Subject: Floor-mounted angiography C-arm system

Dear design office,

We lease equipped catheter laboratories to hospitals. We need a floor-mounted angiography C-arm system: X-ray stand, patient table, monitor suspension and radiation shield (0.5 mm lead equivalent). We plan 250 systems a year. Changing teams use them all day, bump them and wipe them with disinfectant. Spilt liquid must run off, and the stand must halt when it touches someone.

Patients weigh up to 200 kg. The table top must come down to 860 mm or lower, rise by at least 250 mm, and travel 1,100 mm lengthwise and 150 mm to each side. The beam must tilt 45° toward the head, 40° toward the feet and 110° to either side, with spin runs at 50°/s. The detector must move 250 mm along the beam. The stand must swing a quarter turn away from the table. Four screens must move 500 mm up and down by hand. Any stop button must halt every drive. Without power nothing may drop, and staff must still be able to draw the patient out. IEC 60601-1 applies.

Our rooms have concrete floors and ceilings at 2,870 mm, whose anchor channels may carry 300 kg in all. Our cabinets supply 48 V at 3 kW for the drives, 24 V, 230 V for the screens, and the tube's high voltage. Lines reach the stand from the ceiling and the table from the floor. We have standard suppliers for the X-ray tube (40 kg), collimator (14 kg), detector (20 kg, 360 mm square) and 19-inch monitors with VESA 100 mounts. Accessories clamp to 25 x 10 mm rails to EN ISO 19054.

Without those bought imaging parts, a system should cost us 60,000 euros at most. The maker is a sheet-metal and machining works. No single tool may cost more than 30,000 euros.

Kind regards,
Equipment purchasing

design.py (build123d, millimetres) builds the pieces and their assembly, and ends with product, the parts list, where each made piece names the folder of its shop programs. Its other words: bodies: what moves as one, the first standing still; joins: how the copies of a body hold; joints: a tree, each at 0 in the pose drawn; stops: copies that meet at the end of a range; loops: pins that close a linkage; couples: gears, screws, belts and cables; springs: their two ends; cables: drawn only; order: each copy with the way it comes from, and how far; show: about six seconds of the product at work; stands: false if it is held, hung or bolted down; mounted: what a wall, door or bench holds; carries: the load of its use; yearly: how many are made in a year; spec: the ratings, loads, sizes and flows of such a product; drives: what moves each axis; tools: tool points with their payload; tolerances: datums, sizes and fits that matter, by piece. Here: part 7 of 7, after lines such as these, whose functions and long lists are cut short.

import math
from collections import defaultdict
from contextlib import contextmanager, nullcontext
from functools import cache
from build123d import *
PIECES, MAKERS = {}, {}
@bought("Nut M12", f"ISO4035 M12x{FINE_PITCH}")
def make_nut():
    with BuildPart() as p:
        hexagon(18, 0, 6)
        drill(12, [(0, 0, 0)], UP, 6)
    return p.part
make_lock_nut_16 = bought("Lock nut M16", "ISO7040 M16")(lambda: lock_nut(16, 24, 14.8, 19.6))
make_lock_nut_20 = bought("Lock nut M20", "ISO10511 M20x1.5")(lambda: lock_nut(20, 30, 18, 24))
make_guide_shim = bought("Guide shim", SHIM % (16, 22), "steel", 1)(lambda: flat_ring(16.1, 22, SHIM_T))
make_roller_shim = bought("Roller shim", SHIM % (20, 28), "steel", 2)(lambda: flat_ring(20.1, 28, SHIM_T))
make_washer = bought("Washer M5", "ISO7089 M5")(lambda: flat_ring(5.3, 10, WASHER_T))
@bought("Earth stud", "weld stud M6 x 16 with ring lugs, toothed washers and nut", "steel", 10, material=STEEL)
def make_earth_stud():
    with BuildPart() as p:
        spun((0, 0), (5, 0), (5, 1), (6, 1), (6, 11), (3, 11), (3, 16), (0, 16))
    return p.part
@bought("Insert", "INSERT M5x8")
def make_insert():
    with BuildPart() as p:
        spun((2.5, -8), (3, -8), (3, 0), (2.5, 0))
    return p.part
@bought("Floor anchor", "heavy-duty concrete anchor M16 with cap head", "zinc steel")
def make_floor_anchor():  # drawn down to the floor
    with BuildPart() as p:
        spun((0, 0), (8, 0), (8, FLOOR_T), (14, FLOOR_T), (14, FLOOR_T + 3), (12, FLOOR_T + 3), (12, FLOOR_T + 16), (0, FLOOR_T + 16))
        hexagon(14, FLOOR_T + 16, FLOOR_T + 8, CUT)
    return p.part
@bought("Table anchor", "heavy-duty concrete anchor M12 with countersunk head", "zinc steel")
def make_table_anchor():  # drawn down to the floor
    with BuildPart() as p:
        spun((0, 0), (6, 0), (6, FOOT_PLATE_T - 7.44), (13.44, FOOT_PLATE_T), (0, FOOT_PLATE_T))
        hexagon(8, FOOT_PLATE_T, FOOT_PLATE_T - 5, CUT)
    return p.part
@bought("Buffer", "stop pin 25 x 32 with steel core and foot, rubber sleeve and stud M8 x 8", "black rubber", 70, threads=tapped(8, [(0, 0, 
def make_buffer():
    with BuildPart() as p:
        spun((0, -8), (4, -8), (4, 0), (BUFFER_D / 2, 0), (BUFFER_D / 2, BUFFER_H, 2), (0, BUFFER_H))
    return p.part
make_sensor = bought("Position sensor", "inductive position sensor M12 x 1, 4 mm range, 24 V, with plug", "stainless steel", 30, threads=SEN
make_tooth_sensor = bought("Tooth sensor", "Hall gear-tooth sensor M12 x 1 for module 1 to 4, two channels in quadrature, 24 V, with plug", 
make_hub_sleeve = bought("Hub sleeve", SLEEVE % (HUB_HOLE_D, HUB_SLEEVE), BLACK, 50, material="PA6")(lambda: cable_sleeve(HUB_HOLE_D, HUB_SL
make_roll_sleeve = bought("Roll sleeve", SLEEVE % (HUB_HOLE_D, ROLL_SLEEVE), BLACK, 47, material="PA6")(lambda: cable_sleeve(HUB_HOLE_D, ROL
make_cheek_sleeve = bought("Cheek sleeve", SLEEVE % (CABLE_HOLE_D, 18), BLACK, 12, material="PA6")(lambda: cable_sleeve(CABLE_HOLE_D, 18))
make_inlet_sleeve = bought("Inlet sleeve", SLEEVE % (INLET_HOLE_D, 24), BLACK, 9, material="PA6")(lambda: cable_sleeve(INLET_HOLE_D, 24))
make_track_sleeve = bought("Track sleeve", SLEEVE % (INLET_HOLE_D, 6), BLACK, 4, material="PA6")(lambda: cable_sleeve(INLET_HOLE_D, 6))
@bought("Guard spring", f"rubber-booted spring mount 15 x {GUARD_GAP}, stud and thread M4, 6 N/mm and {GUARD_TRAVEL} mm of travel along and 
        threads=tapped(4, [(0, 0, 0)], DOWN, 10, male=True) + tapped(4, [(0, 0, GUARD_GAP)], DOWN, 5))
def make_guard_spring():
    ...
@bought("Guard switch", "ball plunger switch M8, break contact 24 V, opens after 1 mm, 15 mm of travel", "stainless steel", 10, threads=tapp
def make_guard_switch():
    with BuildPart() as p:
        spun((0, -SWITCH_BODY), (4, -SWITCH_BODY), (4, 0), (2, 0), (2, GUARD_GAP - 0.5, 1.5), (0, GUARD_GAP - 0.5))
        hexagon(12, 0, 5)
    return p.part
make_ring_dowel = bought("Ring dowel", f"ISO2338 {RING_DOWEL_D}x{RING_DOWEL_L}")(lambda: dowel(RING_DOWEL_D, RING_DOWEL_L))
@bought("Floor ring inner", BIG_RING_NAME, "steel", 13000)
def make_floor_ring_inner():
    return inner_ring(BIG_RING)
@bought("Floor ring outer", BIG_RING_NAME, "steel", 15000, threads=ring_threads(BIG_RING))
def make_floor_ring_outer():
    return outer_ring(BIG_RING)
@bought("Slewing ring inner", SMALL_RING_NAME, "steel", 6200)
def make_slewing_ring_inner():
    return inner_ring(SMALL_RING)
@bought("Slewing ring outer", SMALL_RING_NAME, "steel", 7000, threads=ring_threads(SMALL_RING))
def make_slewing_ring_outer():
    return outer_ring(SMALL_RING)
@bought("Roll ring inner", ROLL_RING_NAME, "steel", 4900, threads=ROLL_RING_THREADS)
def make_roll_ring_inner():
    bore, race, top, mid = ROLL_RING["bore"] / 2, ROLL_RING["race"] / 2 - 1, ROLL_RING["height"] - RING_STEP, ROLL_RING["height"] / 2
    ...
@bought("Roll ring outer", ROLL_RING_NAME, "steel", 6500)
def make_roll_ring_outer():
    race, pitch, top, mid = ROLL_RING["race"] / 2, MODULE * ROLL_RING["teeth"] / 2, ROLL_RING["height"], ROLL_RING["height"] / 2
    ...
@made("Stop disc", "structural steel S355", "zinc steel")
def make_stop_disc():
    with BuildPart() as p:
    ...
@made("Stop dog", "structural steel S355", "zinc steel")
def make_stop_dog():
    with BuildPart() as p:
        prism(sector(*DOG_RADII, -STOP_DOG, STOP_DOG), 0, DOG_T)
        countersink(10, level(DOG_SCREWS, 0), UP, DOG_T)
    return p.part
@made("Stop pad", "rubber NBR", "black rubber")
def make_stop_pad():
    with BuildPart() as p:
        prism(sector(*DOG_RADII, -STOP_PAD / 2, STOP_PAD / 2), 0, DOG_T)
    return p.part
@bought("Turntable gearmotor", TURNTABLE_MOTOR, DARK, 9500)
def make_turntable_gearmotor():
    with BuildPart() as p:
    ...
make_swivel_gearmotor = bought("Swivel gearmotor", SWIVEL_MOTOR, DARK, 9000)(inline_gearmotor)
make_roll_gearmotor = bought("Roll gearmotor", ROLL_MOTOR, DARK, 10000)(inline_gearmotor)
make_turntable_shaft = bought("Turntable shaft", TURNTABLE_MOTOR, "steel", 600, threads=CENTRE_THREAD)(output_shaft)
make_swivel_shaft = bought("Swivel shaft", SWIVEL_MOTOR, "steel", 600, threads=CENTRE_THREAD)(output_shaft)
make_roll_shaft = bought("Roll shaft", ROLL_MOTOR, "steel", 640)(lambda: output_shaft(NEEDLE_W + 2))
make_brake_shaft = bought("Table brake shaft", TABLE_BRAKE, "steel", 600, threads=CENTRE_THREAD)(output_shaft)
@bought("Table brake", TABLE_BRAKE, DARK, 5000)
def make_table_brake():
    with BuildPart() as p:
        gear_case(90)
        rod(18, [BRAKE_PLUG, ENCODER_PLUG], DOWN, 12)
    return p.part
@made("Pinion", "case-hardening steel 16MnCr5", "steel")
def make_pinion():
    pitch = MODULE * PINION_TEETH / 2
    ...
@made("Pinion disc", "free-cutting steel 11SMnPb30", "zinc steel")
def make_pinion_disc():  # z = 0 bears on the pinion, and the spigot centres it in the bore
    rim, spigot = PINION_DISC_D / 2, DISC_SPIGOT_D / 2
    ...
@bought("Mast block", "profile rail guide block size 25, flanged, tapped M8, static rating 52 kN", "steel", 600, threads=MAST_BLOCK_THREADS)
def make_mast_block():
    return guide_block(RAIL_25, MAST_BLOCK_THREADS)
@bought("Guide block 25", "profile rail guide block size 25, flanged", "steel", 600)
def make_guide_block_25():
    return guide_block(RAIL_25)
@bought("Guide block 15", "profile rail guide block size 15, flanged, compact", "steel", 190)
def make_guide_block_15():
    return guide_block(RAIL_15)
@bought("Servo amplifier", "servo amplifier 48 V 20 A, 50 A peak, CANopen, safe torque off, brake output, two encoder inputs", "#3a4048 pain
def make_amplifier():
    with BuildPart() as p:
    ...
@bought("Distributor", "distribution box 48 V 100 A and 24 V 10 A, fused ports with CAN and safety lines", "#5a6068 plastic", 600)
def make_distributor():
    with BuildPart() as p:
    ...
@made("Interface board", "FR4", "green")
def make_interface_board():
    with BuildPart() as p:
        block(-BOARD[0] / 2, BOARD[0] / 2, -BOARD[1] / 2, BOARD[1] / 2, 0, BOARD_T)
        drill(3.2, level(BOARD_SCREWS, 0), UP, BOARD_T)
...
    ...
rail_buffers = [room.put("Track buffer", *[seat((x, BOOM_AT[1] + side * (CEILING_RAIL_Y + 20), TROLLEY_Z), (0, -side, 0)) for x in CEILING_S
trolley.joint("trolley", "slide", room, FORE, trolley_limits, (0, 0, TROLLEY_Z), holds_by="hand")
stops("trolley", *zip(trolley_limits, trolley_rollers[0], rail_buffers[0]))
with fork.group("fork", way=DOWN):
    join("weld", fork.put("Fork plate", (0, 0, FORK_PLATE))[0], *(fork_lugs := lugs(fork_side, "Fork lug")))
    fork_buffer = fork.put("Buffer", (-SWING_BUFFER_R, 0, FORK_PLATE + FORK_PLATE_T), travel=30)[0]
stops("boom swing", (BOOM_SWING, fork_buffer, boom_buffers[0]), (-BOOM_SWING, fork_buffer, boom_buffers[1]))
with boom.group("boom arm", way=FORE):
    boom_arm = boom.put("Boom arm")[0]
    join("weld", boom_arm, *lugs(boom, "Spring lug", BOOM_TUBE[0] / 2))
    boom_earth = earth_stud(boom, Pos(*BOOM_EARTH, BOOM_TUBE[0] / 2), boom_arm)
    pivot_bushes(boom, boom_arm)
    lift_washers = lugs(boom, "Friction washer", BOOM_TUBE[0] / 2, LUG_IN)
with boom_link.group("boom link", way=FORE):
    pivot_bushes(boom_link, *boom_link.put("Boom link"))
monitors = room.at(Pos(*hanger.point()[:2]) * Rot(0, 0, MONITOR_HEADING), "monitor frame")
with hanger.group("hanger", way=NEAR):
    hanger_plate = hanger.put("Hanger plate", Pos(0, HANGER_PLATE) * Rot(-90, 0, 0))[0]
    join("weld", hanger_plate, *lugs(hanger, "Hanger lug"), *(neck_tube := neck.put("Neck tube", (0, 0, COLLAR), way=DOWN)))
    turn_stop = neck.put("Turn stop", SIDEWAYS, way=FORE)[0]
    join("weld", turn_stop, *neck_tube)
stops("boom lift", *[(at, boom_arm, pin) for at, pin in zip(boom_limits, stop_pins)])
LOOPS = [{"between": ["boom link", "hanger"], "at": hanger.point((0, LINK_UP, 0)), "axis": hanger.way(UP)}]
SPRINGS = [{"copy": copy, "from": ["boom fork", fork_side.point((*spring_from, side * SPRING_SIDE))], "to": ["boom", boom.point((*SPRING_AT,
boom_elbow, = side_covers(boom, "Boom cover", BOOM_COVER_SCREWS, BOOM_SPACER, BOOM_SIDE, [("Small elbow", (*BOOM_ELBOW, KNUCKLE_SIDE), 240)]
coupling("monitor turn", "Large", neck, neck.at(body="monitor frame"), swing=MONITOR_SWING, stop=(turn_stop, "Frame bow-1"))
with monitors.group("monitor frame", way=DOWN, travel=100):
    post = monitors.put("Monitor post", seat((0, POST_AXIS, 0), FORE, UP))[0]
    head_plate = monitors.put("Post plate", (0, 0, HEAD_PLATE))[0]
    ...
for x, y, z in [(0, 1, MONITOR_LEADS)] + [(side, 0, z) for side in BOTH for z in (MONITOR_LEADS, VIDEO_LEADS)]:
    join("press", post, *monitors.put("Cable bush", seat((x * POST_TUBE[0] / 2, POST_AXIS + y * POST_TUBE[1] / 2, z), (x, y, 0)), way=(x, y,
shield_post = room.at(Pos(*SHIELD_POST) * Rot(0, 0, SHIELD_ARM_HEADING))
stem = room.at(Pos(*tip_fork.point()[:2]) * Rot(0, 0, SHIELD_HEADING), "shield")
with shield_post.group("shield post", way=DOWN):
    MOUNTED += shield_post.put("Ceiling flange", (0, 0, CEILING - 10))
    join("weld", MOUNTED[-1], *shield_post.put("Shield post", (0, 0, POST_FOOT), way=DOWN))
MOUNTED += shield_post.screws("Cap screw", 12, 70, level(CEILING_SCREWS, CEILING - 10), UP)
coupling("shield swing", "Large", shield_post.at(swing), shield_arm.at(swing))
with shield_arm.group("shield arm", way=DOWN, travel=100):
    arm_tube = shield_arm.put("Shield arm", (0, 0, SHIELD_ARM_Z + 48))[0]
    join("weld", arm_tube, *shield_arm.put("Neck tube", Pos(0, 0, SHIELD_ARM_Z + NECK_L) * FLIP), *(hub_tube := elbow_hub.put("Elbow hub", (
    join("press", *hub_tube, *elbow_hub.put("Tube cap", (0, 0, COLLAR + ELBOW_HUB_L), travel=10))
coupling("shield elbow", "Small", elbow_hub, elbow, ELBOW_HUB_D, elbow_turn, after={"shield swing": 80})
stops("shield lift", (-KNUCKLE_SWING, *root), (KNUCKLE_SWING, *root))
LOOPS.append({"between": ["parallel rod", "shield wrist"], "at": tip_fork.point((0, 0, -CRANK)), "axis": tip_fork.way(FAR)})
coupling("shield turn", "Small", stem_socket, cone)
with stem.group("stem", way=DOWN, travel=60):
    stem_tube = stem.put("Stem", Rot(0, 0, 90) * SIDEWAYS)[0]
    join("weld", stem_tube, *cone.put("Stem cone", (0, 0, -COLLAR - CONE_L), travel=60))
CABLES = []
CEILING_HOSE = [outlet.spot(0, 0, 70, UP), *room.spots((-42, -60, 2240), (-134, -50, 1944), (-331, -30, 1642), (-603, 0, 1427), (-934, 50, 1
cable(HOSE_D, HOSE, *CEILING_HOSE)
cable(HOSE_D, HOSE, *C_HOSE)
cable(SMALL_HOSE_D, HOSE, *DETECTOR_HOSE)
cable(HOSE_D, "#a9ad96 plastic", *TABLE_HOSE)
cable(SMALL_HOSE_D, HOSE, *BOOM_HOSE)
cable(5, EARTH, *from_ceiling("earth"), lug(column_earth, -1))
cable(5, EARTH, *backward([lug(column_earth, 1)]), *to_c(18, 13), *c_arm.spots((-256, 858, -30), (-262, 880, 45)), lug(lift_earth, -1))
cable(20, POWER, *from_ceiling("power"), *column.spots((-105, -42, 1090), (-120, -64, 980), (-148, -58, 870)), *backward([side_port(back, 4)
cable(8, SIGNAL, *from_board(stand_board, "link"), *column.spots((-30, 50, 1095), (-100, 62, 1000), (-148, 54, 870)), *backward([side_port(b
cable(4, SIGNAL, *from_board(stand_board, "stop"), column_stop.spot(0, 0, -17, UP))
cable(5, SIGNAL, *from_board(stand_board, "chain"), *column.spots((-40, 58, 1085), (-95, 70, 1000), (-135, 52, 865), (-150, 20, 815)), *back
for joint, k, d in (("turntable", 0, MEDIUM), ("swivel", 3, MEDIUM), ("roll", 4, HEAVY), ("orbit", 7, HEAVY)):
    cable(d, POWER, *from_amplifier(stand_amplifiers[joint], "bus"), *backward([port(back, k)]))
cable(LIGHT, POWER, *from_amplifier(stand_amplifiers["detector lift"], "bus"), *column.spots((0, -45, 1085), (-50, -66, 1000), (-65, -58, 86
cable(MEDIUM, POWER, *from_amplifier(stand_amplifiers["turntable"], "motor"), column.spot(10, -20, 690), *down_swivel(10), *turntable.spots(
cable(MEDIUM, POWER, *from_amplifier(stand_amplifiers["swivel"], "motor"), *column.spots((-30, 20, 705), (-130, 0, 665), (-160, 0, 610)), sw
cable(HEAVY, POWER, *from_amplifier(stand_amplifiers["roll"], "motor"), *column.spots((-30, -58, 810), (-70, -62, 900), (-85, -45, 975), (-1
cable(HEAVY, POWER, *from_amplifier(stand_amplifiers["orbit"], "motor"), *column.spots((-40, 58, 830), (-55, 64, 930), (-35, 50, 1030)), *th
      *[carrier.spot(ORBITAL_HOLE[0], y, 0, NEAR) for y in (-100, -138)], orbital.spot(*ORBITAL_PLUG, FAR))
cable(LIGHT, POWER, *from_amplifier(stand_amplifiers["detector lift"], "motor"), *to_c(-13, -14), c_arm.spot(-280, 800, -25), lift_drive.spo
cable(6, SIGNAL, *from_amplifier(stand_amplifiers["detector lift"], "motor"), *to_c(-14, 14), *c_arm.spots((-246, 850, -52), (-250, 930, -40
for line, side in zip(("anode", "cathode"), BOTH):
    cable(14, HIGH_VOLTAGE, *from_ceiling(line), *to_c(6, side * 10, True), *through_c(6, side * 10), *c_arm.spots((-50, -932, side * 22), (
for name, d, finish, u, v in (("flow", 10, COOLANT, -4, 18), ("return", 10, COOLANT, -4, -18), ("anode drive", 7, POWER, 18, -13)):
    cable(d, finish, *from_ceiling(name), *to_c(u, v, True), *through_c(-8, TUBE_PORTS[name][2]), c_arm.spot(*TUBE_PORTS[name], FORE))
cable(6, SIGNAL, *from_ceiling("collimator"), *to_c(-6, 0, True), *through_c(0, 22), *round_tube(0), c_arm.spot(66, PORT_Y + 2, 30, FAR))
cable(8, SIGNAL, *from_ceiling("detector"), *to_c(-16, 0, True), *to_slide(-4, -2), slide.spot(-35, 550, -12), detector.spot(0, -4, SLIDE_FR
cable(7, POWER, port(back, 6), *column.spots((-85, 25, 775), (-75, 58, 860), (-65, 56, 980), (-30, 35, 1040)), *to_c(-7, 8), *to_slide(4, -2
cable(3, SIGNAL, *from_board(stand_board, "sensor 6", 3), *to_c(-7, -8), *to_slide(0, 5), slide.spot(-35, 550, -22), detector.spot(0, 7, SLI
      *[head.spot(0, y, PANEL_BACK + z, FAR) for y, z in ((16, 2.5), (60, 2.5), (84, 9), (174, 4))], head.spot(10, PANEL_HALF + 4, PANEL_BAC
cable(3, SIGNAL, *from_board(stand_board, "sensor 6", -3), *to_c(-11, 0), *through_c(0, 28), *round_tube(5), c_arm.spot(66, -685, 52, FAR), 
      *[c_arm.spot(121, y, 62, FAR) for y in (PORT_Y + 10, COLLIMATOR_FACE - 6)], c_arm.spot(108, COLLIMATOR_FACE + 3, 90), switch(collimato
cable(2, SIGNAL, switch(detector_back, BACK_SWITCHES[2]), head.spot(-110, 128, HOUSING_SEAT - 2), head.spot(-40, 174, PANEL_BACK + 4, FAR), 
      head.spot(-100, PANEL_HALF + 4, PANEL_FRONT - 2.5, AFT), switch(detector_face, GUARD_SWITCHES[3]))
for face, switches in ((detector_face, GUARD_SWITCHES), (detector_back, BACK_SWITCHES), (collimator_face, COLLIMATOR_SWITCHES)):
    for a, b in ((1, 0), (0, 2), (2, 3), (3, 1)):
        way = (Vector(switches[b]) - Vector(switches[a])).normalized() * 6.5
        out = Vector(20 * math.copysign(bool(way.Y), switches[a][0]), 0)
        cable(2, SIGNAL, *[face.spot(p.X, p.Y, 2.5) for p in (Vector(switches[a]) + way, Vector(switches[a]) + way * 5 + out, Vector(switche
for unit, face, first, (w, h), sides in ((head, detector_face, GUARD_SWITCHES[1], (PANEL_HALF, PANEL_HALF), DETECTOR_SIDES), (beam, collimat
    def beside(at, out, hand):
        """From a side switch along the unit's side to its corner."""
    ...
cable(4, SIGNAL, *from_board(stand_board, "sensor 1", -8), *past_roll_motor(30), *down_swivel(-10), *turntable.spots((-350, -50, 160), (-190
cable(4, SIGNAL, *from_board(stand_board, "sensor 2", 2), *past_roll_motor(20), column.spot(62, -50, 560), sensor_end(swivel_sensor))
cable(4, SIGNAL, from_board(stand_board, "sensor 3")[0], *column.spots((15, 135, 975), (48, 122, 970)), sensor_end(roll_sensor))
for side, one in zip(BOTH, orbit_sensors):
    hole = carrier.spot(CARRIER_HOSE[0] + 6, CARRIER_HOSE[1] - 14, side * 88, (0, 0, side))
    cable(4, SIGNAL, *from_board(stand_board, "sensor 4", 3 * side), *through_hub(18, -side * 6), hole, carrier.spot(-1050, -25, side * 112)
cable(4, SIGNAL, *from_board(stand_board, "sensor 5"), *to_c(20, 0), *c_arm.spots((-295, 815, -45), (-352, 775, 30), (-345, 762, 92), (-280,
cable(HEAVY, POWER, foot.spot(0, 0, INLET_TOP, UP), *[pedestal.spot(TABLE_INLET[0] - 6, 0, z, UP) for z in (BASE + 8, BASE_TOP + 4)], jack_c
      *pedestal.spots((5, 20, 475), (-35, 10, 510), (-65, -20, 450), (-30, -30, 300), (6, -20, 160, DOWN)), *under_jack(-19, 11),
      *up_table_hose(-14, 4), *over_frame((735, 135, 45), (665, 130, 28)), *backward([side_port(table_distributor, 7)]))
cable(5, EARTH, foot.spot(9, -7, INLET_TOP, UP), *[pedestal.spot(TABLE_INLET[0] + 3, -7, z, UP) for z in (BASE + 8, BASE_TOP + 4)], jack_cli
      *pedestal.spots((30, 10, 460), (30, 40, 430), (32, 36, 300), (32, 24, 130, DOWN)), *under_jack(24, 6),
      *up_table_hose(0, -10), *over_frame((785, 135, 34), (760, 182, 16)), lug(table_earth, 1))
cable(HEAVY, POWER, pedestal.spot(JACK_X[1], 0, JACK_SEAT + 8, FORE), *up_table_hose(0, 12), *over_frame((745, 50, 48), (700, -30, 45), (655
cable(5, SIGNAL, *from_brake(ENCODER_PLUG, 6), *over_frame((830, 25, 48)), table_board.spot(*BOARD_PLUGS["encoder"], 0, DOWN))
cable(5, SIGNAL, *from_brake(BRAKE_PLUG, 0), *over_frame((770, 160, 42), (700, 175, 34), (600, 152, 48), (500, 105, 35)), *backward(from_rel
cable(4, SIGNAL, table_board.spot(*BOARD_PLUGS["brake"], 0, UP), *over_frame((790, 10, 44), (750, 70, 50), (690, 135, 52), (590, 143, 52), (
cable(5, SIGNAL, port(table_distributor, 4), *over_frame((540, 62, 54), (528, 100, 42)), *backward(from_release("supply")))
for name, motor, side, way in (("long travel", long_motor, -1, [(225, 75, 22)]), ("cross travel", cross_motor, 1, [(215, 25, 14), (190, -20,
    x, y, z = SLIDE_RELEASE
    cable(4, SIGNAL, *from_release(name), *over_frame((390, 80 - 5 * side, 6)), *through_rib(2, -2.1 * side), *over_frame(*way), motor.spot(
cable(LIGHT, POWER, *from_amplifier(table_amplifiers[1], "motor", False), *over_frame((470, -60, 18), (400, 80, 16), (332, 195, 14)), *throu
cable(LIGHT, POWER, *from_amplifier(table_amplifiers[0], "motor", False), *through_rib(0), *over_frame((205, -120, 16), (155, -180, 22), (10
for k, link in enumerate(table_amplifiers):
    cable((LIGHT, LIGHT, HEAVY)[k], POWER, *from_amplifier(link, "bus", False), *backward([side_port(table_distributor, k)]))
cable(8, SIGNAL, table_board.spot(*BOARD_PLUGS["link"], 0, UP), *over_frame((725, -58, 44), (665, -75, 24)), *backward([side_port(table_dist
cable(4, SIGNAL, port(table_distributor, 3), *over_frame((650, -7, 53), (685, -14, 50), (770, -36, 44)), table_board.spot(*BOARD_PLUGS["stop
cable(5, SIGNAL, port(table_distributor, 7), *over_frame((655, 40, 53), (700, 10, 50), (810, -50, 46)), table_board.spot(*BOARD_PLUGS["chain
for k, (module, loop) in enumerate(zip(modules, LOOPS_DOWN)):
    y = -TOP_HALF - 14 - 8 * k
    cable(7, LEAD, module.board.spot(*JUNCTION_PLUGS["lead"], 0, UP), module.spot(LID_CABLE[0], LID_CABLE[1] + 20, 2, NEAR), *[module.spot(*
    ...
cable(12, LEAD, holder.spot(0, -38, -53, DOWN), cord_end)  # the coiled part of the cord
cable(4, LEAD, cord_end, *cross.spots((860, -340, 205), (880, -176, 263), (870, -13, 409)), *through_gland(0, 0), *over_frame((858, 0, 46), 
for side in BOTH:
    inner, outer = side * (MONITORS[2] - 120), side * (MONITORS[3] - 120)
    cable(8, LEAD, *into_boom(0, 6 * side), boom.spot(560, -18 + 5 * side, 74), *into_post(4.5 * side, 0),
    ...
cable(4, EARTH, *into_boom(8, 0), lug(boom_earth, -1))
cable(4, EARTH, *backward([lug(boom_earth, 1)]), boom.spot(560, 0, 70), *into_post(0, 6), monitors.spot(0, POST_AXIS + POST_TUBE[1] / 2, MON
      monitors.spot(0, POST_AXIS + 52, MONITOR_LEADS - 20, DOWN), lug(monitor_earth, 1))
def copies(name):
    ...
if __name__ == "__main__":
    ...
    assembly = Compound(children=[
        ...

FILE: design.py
        *copies("Pinion"),  # Pinion
        *copies("Pinion disc"),  # Pinion disc
        *copies("Flat screw M8x20"),  # Flat screw M8x20
        *copies("Cap screw M8x30"),  # Cap screw M8x30
        *copies("Tooth sensor"),  # Tooth sensor
        *copies("Nut M12"),  # Nut M12
        *copies("Spacer M5x35"),  # Spacer M5x35
        *copies("Turntable cover"),  # Turntable cover
        *copies("Button screw M5x12"),  # Button screw M5x12
        *copies("Spacer M5x20"),  # Spacer M5x20
        *copies("Foot cover"),  # Foot cover
        *copies("Button screw M5x10"),  # Button screw M5x10
        *copies("Spacer M5x40"),  # Spacer M5x40
        *copies("Washer M5"),  # Washer M5
        *copies("Stop disc"),  # Stop disc
        *copies("Slewing ring outer"),  # Slewing ring outer
        *copies("Slewing ring inner"),  # Slewing ring inner
        *copies("Stop dog"),  # Stop dog
        *copies("Stop pad"),  # Stop pad
        *copies("Flat screw M10x20"),  # Flat screw M10x20
        *copies("Cap screw M10x50"),  # Cap screw M10x50
        *copies("Sole plate"),  # Sole plate
        *copies("Front plate"),  # Front plate
        *copies("Side plate"),  # Side plate
        *copies("Back plate"),  # Back plate
        *copies("Top plate"),  # Top plate
        *copies("Earth stud"),  # Earth stud
        *copies("Hub sleeve"),  # Hub sleeve
        *copies("Roll sleeve"),  # Roll sleeve
        *copies("Swivel shaft"),  # Swivel shaft
        *copies("Swivel gearmotor"),  # Swivel gearmotor
        *copies("Distributor"),  # Distributor
        *copies("Roll shaft"),  # Roll shaft
        *copies("Roll gearmotor"),  # Roll gearmotor
        *copies("Bridge post"),  # Bridge post
        *copies("Pinion bridge"),  # Pinion bridge
        *copies("Needle bearing"),  # Needle bearing
        *copies("Roll pad"),  # Roll pad
        *copies("Button screw M10x65"),  # Button screw M10x65
        *copies("Carrier body"),  # Carrier body
        *copies("Dowel pin"),  # Dowel pin
        *copies("Roll flange"),  # Roll flange
        *copies("Roll disc"),  # Roll disc
        *copies("Flat screw M12x80"),  # Flat screw M12x80
        *copies("Roll ring inner"),  # Roll ring inner
        *copies("Roll ring outer"),  # Roll ring outer
        *copies("Cap screw M10x30"),  # Cap screw M10x30
        *copies("Servo amplifier"),  # Servo amplifier
        *copies("Board spacer"),  # Board spacer
        *copies("Interface board"),  # Interface board
        *copies("Cap screw M3x6"),  # Cap screw M3x6
        *copies("Column stop button"),  # Column stop button
        *copies("Inlet plate"),  # Inlet plate
        *copies("Hose socket"),  # Hose socket
        *copies("Hose locknut"),  # Hose locknut
        *copies("Cap screw M5x20"),  # Cap screw M5x20
        *copies("Arm cover"),  # Arm cover
        *copies("Arm cap"),  # Arm cap
        *copies("Spacer M5x90"),  # Spacer M5x90
        *copies("Column shell near"),  # Column shell near
        *copies("Column seal top front"),  # Column seal top front
        *copies("Column seal top back"),  # Column seal top back
        *copies("Column seal front"),  # Column seal front
        *copies("Column seal back"),  # Column seal back
        *copies("Column shell far"),  # Column shell far
        *copies("Orbital shaft"),  # Orbital shaft
        *copies("Orbital gearmotor"),  # Orbital gearmotor
        *copies("Drive pulley"),  # Drive pulley
        *copies("Flat screw M8x40"),  # Flat screw M8x40
        *copies("Carrier cheek"),  # Carrier cheek
        *copies("Guide shim"),  # Guide shim
        *copies("Guide roller"),  # Guide roller
        *copies("Lock nut M16"),  # Lock nut M16
        *copies("Belt idler"),  # Belt idler
        *copies("Position sensor"),  # Position sensor
        *copies("Cheek sleeve"),  # Cheek sleeve
        *copies("C body"),  # C body
        *copies("Track strip"),  # Track strip
        *copies("Flat screw M6x12"),  # Flat screw M6x12
        *copies("Inner race wire"),  # Inner race wire
        *copies("Outer race wire"),  # Outer race wire
        *copies("Track guard"),  # Track guard
        *copies("Track buffer"),  # Track buffer
        *copies("Cradle back"),  # Cradle back
        *copies("Cradle cheek"),  # Cradle cheek
        *copies("Horn lug"),  # Horn lug
        *copies("X-ray tube"),  # X-ray tube
        *copies("Tube shim"),  # Tube shim
        *copies("Cap screw M8x20"),  # Cap screw M8x20
        *copies("Collimator"),  # Collimator
        *copies("Cap screw M6x20"),  # Cap screw M6x20
        *copies("Belt horn"),  # Belt horn
        *copies("Horn rib"),  # Horn rib
        *copies("Cap screw M8x16"),  # Cap screw M8x16
        *copies("End dowel"),  # End dowel
        *copies("Lift web"),  # Lift web
        *copies("Lift cheek"),  # Lift cheek
        *copies("Drive plate"),  # Drive plate
        *copies("End block"),  # End block
        *copies("Ball nut"),  # Ball nut
        *copies("Screw support"),  # Screw support
        *copies("Ball screw"),  # Ball screw
        *copies("Nut arm"),  # Nut arm
        *copies("Nut foot"),  # Nut foot
        *copies("Cap screw M4x25"),  # Cap screw M4x25
        *copies("Cap screw M6x16"),  # Cap screw M6x16
        *copies("Lift rotor"),  # Lift rotor
        *copies("Lift motor"),  # Lift motor
        *copies("Screw pulley"),  # Screw pulley
        *copies("Motor pulley"),  # Motor pulley
        *copies("End washer"),  # End washer
        *copies("Button screw M3x8"),  # Button screw M3x8
        *copies("Screw brake disc"),  # Screw brake disc
        *copies("Screw brake"),  # Screw brake
        *copies("Brake plate"),  # Brake plate
        *copies("Button screw M4x12"),  # Button screw M4x12
        *copies("Button screw M5x16"),  # Button screw M5x16
        *copies("Lift belt"),  # Lift belt
        *copies("Guide block 15"),  # Guide block 15
        *copies("Cap screw M4x16"),  # Cap screw M4x16
        *copies("Belt anchor"),  # Belt anchor
        *copies("Belt loop"),  # Belt loop
        *copies("Orbital belt"),  # Orbital belt
        *copies("Clamp washer"),  # Clamp washer
        *copies("Belt clamp"),  # Belt clamp
        *copies("Flat screw M6x20"),  # Flat screw M6x20
        *copies("Carrier hose plate"),  # Carrier hose plate
        *copies("Hose elbow"),  # Hose elbow
        *copies("Carrier cover near"),  # Carrier cover near
        *copies("Carrier cover far"),  # Carrier cover far
        *copies("Cover cap"),  # Cover cap
        *copies("Spacer M5x70"),  # Spacer M5x70
        *copies("Tube cover near"),  # Tube cover near
        *copies("Tube seal inner"),  # Tube seal inner
        *copies("Tube seal outer"),  # Tube seal outer
        *copies("Tube cover far"),  # Tube cover far
        *copies("Belt cap"),  # Belt cap
        *copies("Flat screw M4x10"),  # Flat screw M4x10
        *copies("Guard switch"),  # Guard switch
        *copies("Guard spring"),  # Guard spring
        *copies("Collimator cover"),  # Collimator cover
        *copies("Button screw M4x8"),  # Button screw M4x8
        *copies("Slide web"),  # Slide web
        *copies("Slide cheek"),  # Slide cheek
        *copies("Slide foot"),  # Slide foot
        *copies("Slide rail"),  # Slide rail
        *copies("Detector flange"),  # Detector flange
        *copies("Detector actuator"),  # Detector actuator
        *copies("Detector plate"),  # Detector plate
        *copies("Flat screw M6x16"),  # Flat screw M6x16
        *copies("Flat detector"),  # Flat detector
        *copies("Detector housing"),  # Detector housing
        *copies("Flat screw M4x8"),  # Flat screw M4x8
        *copies("Detector guard"),  # Detector guard
        *copies("Spacer M5x30"),  # Spacer M5x30
        *copies("Lift hose plate"),  # Lift hose plate
        *copies("Small elbow"),  # Small elbow
        *copies("Small locknut"),  # Small locknut
        *copies("Lift cover near"),  # Lift cover near
        *copies("Lift cover far"),  # Lift cover far
        *copies("Slide cover near"),  # Slide cover near
        *copies("Slide cover far"),  # Slide cover far
        *copies("Foot plate"),  # Foot plate
        *copies("Table anchor"),  # Table anchor
        *copies("Outlet plate"),  # Outlet plate
        *copies("Table inlet"),  # Table inlet
        *copies("Flat screw M4x12"),  # Flat screw M4x12
        *copies("Pedestal base"),  # Pedestal base
        *copies("Pedestal post"),  # Pedestal post
        *copies("Panel bar"),  # Panel bar
        *copies("Mast block"),  # Mast block
        *copies("Inlet sleeve"),  # Inlet sleeve
        *copies("Jack foot"),  # Jack foot
        *copies("Jack rod"),  # Jack rod
        *copies("Table jack"),  # Table jack
        *copies("Flat screw M8x65"),  # Flat screw M8x65
        *copies("Hose clip"),  # Hose clip
        *copies("Table brake shaft"),  # Table brake shaft
        *copies("Table brake"),  # Table brake
        *copies("Head panel"),  # Head panel
        *copies("Foot panel"),  # Foot panel
        *copies("Side panel"),  # Side panel
        *copies("Mast"),  # Mast
        *copies("Lift plate"),  # Lift plate
        *copies("Mast gusset"),  # Mast gusset
        *copies("Mast rail"),  # Mast rail
        *copies("Bellows"),  # Bellows
        *copies("Button screw M5x20"),  # Button screw M5x20
        *copies("Flat screw M12x35"),  # Flat screw M12x35
        *copies("Guide block 25"),  # Guide block 25
        *copies("Cross rack"),  # Cross rack
        *copies("Cap screw M6x25"),  # Cap screw M6x25
        *copies("Cross frame"),  # Cross frame
        *copies("Frame rib"),  # Frame rib
        *copies("Frame end"),  # Frame end
        *copies("Stop foot"),  # Stop foot
        *copies("Cable bush"),  # Cable bush
        *copies("Cross rail"),  # Cross rail
        *copies("Cross shaft"),  # Cross shaft
        *copies("Slide gearmotor"),  # Slide gearmotor
        *copies("Rack pinion"),  # Rack pinion
        *copies("Long shaft"),  # Long shaft
        *copies("Runner shim"),  # Runner shim
        *copies("Moving runner"),  # Moving runner
        *copies("Fixed runner"),  # Fixed runner
        *copies("Cap screw M10x25"),  # Cap screw M10x25
        *copies("Release supply"),  # Release supply
        *copies("Long socket"),  # Long socket
        *copies("Lead gland"),  # Lead gland
        *copies("Rail post"),  # Rail post
        *copies("Cap screw M8x25"),  # Cap screw M8x25
        *copies("Frame lid"),  # Frame lid
        *copies("Shaft seal"),  # Shaft seal
        *copies("Stop bar"),  # Stop bar
        *copies("Top tray"),  # Top tray
        *copies("Side profile"),  # Side profile
        *copies("Long rack"),  # Long rack
        *copies("Stop block"),  # Stop block
        *copies("Flat screw M5x25"),  # Flat screw M5x25
        *copies("Table top"),  # Table top
        *copies("Button screw M8x20"),  # Button screw M8x20
        *copies("Tray end"),  # Tray end
        *copies("Button screw M8x25"),  # Button screw M8x25
        *copies("Deck"),  # Deck
        *copies("End post"),  # End post
        *copies("Button screw M5x30"),  # Button screw M5x30
        *copies("Flat screw M8x50"),  # Flat screw M8x50
        *copies("Lower rail"),  # Lower rail
        *copies("Flat screw M6x25"),  # Flat screw M6x25
        *copies("Upper rail"),  # Upper rail
        *copies("Rail block"),  # Rail block
        *copies("Short rail"),  # Short rail
        *copies("Spacer M5x55"),  # Spacer M5x55
        *copies("Skirt near"),  # Skirt near
        *copies("Rail spacer"),  # Rail spacer
        *copies("Side rail"),  # Side rail
        *copies("Flat screw M6x40"),  # Flat screw M6x40
        *copies("Skirt far"),  # Skirt far
        *copies("End cover"),  # End cover
        *copies("Mattress tape"),  # Mattress tape
        *copies("Strap"),  # Strap
        *copies("Table module"),  # Table module
        *copies("Keypad"),  # Keypad
        *copies("Collimator joystick"),  # Collimator joystick
        *copies("Table knob"),  # Table knob
        *copies("Stop button"),  # Stop button
        *copies("Module lid"),  # Module lid
        *copies("Short spacer"),  # Short spacer
        *copies("Junction board"),  # Junction board
        *copies("Tapping screw 4.2x25"),  # Tapping screw 4.2x25
        *copies("Rail claw"),  # Rail claw
        *copies("Clamp lever"),  # Clamp lever
        *copies("Stand module"),  # Stand module
        *copies("Stand joystick"),  # Stand joystick
        *copies("Detector joystick"),  # Detector joystick
        *copies("Touch module"),  # Touch module
        *copies("Touch panel"),  # Touch panel
        *copies("Switch holder"),  # Switch holder
        *copies("Insert"),  # Insert
        *copies("Set screw M5x10"),  # Set screw M5x10
        *copies("Hand switch"),  # Hand switch
        *copies("Rail end stop"),  # Rail end stop
        *copies("Hose flange"),  # Hose flange
        *copies("Supply gland"),  # Supply gland
        *copies("Cap screw M12x70"),  # Cap screw M12x70
        *copies("Ceiling rail"),  # Ceiling rail
        *copies("Cable track"),  # Cable track
        *copies("Track sleeve"),  # Track sleeve
        *copies("Hose tray"),  # Hose tray
        *copies("Trolley"),  # Trolley
        *copies("Tow tube"),  # Tow tube
        *copies("Tube bush"),  # Tube bush
        *copies("Roller shim"),  # Roller shim
        *copies("Track roller"),  # Track roller
        *copies("Lock nut M20"),  # Lock nut M20
        *copies("Boom ring outer"),  # Boom ring outer
        *copies("Boom ring inner"),  # Boom ring inner
        *copies("Fork plate"),  # Fork plate
        *copies("Fork lug"),  # Fork lug
        *copies("Boom arm"),  # Boom arm
        *copies("Spring lug"),  # Spring lug
        *copies("Pivot bush"),  # Pivot bush
        *copies("Friction washer"),  # Friction washer
        *copies("Boom pin"),  # Boom pin
        *copies("Take-up ring"),  # Take-up ring
        *copies("Disc spring"),  # Disc spring
        *copies("Thin nut M16"),  # Thin nut M16
        *copies("Boom link"),  # Boom link
        *copies("Gas spring"),  # Gas spring
        *copies("Hanger plate"),  # Hanger plate
        *copies("Hanger lug"),  # Hanger lug
        *copies("Neck tube"),  # Neck tube
        *copies("Turn stop"),  # Turn stop
        *copies("Boom cover near"),  # Boom cover near
        *copies("Boom cover far"),  # Boom cover far
        *copies("Large coupling spindle"),  # Large coupling spindle
        *copies("Large coupling socket"),  # Large coupling socket
        *copies("Button screw M6x10"),  # Button screw M6x10
        *copies("Monitor post"),  # Monitor post
        *copies("Post plate"),  # Post plate
        *copies("Monitor beam"),  # Monitor beam
        *copies("Monitor plate"),  # Monitor plate
        *copies("Handle"),  # Handle
        *copies("Frame post"),  # Frame post
        *copies("Frame bow"),  # Frame bow
        *copies("Head cover"),  # Head cover
        *copies("Handle cover"),  # Handle cover
        *copies("Knob screw"),  # Knob screw
        *copies("Monitor"),  # Monitor
        *copies("Ceiling flange"),  # Ceiling flange
        *copies("Shield post"),  # Shield post
        *copies("Shield arm"),  # Shield arm
        *copies("Elbow hub"),  # Elbow hub
        *copies("Tube cap"),  # Tube cap
        *copies("Small coupling spindle"),  # Small coupling spindle
        *copies("Small coupling socket"),  # Small coupling socket
        *copies("Button screw M6x16"),  # Button screw M6x16
        *copies("Knuckle sleeve"),  # Knuckle sleeve
        *copies("Spring arm"),  # Spring arm
        *copies("Parallel rod"),  # Parallel rod
        *copies("Knuckle fork"),  # Knuckle fork
        *copies("Stem"),  # Stem
        *copies("Stem cone"),  # Stem cone
        *copies("Ball socket"),  # Ball socket
        *copies("Ball stud"),  # Ball stud
        *copies("Shield"),  # Shield
        *copies("Retaining disc"),  # Retaining disc
        *copies("Flat screw M4x25"),  # Flat screw M4x25
    ])

product = {
    "name": "Angiography C-arm system: floor stand robot, patient table, monitor suspension and shield",
    "yearly": 250,
    "pieces": PIECES,
    "bodies": dict(BODIES),
    "joins": JOINS,
    "joints": JOINTS,
    "stops": STOPS,
    "loops": LOOPS,
    "couples": COUPLES,
    "springs": SPRINGS,
    "drives": DRIVES,
    "tools": [{"on": flat_detector, "at": detector_face.point(), "payload_kg": 2},
              {"on": carbon_top, "at": top.point((-700, 0, TABLE_TOP - 1)), "payload_kg": 200}],
    "carries": [{"on": [carbon_top], "newtons": 2000}],
    # The mains fuses, the isolating transformer, the generator and the cooling unit are in the cabinets.
    # Supply, from the cabinets through the ceiling hose (stand) and the floor (table). These are the lines' ratings; the controller holds all drives together to 62 A:
    #   48 V, 80 A on 16 mm2 (stand; 125 A for 3 s) and 25 A (table): fused distributor, servo amplifiers, and from each one hybrid cable to its motor, brake and encoder.
    #     4 mm2: roll and orbit 19 A (47 A for 3 s), jack 17 A. 1.5 mm2: turntable and swivel 10 A. 0.75 mm2: detector lift 4 A, cross and long travel 3 A.
    #     The lift's amplifier also works the screw brake and reads its encoder. The detector actuator, 2 A, has its amplifier built in.
    #   24 V, 6 A each: distributor, interface board, collimator, detector, and the tableside modules, whose junction boards join keypad or touch panel,
    #     joysticks (CAN), the knob's contact and both contacts of the stop button to a ten-core lead.
    #     Stand board: three tooth sensors, two orbit sensors, the lift sensor, and the loops of the two collision guards, which halt all axes.
    #     Table board, the same with its sensor plugs left free: table brake, its encoder (CAN), and the hand switch, whose two stages are wired through to the generator.
    #     The controller reads them too: a spin runs only while the switch is held.
    #     Stop chain: two channels run from the cabinet in series through the column's button and both tableside buttons, and return to the relays of both boards.
    #     So any button cuts the safe-torque-off lines of every amplifier, and all brakes close without current.
    #     Release supply, outside the stop chain: the knob's contact puts its battery on the brakes of both slides and of the table's swivel. The unbalanced C stays braked.
    #   125 kV, 1 A peak: generator, two unbroken high-voltage cables through the ceiling's gland, the roll axis, the hose and the hollow C, X-ray tube.
    #     The anode drive's lead, with the tube's thermal switch, and the two coolant hoses go the same way.
    #   230 V, 2 A: ceiling track, boom, monitors. Four fibre-optic video leads from the image computer go the same way.
    #   Earth: a wire to a stud of its own on the column, the C, the cross frame, the boom and the monitor frame.
    "cables": CABLES,
    "order": STEPS[0],
    "show": [{"move": {**SHIELD_PARKED, "pane.turn": -SHIELD_ROLL, "trolley": -500, "boom lift": 10}, "seconds": 1},
             {"move": {"orbit": -45, "table swivel": 25, "cross travel": 100, "turntable": 66, "swivel": -50, "detector turn": 45}, "seconds": 2},
             {"move": {"table lift": 100, "long travel": 200, "detector lift": -60, "detector turn": -45}, "seconds": 1},
             {"move": {"roll": 60, "orbit": -25, "detector turn": 0}, "seconds": 1.5},
             {"move": {"roll": -60, "orbit": -70, "detector lift": 60}, "seconds": 2}],
    "tolerances": {"together": [["Carrier body", "Roll flange"], ["Carrier body", "Roll disc"], ["Roll flange", "Roll disc"]]},  # the reamer goes through all three once they are screwed up
    "stands": False,
    "mounted": MOUNTED,
    "spec": {"grams": 1279000, "volts": 48, "watts": 3000},  # the drives' supply; the monitors' 230 V and the tube's 125 kV are named above
}
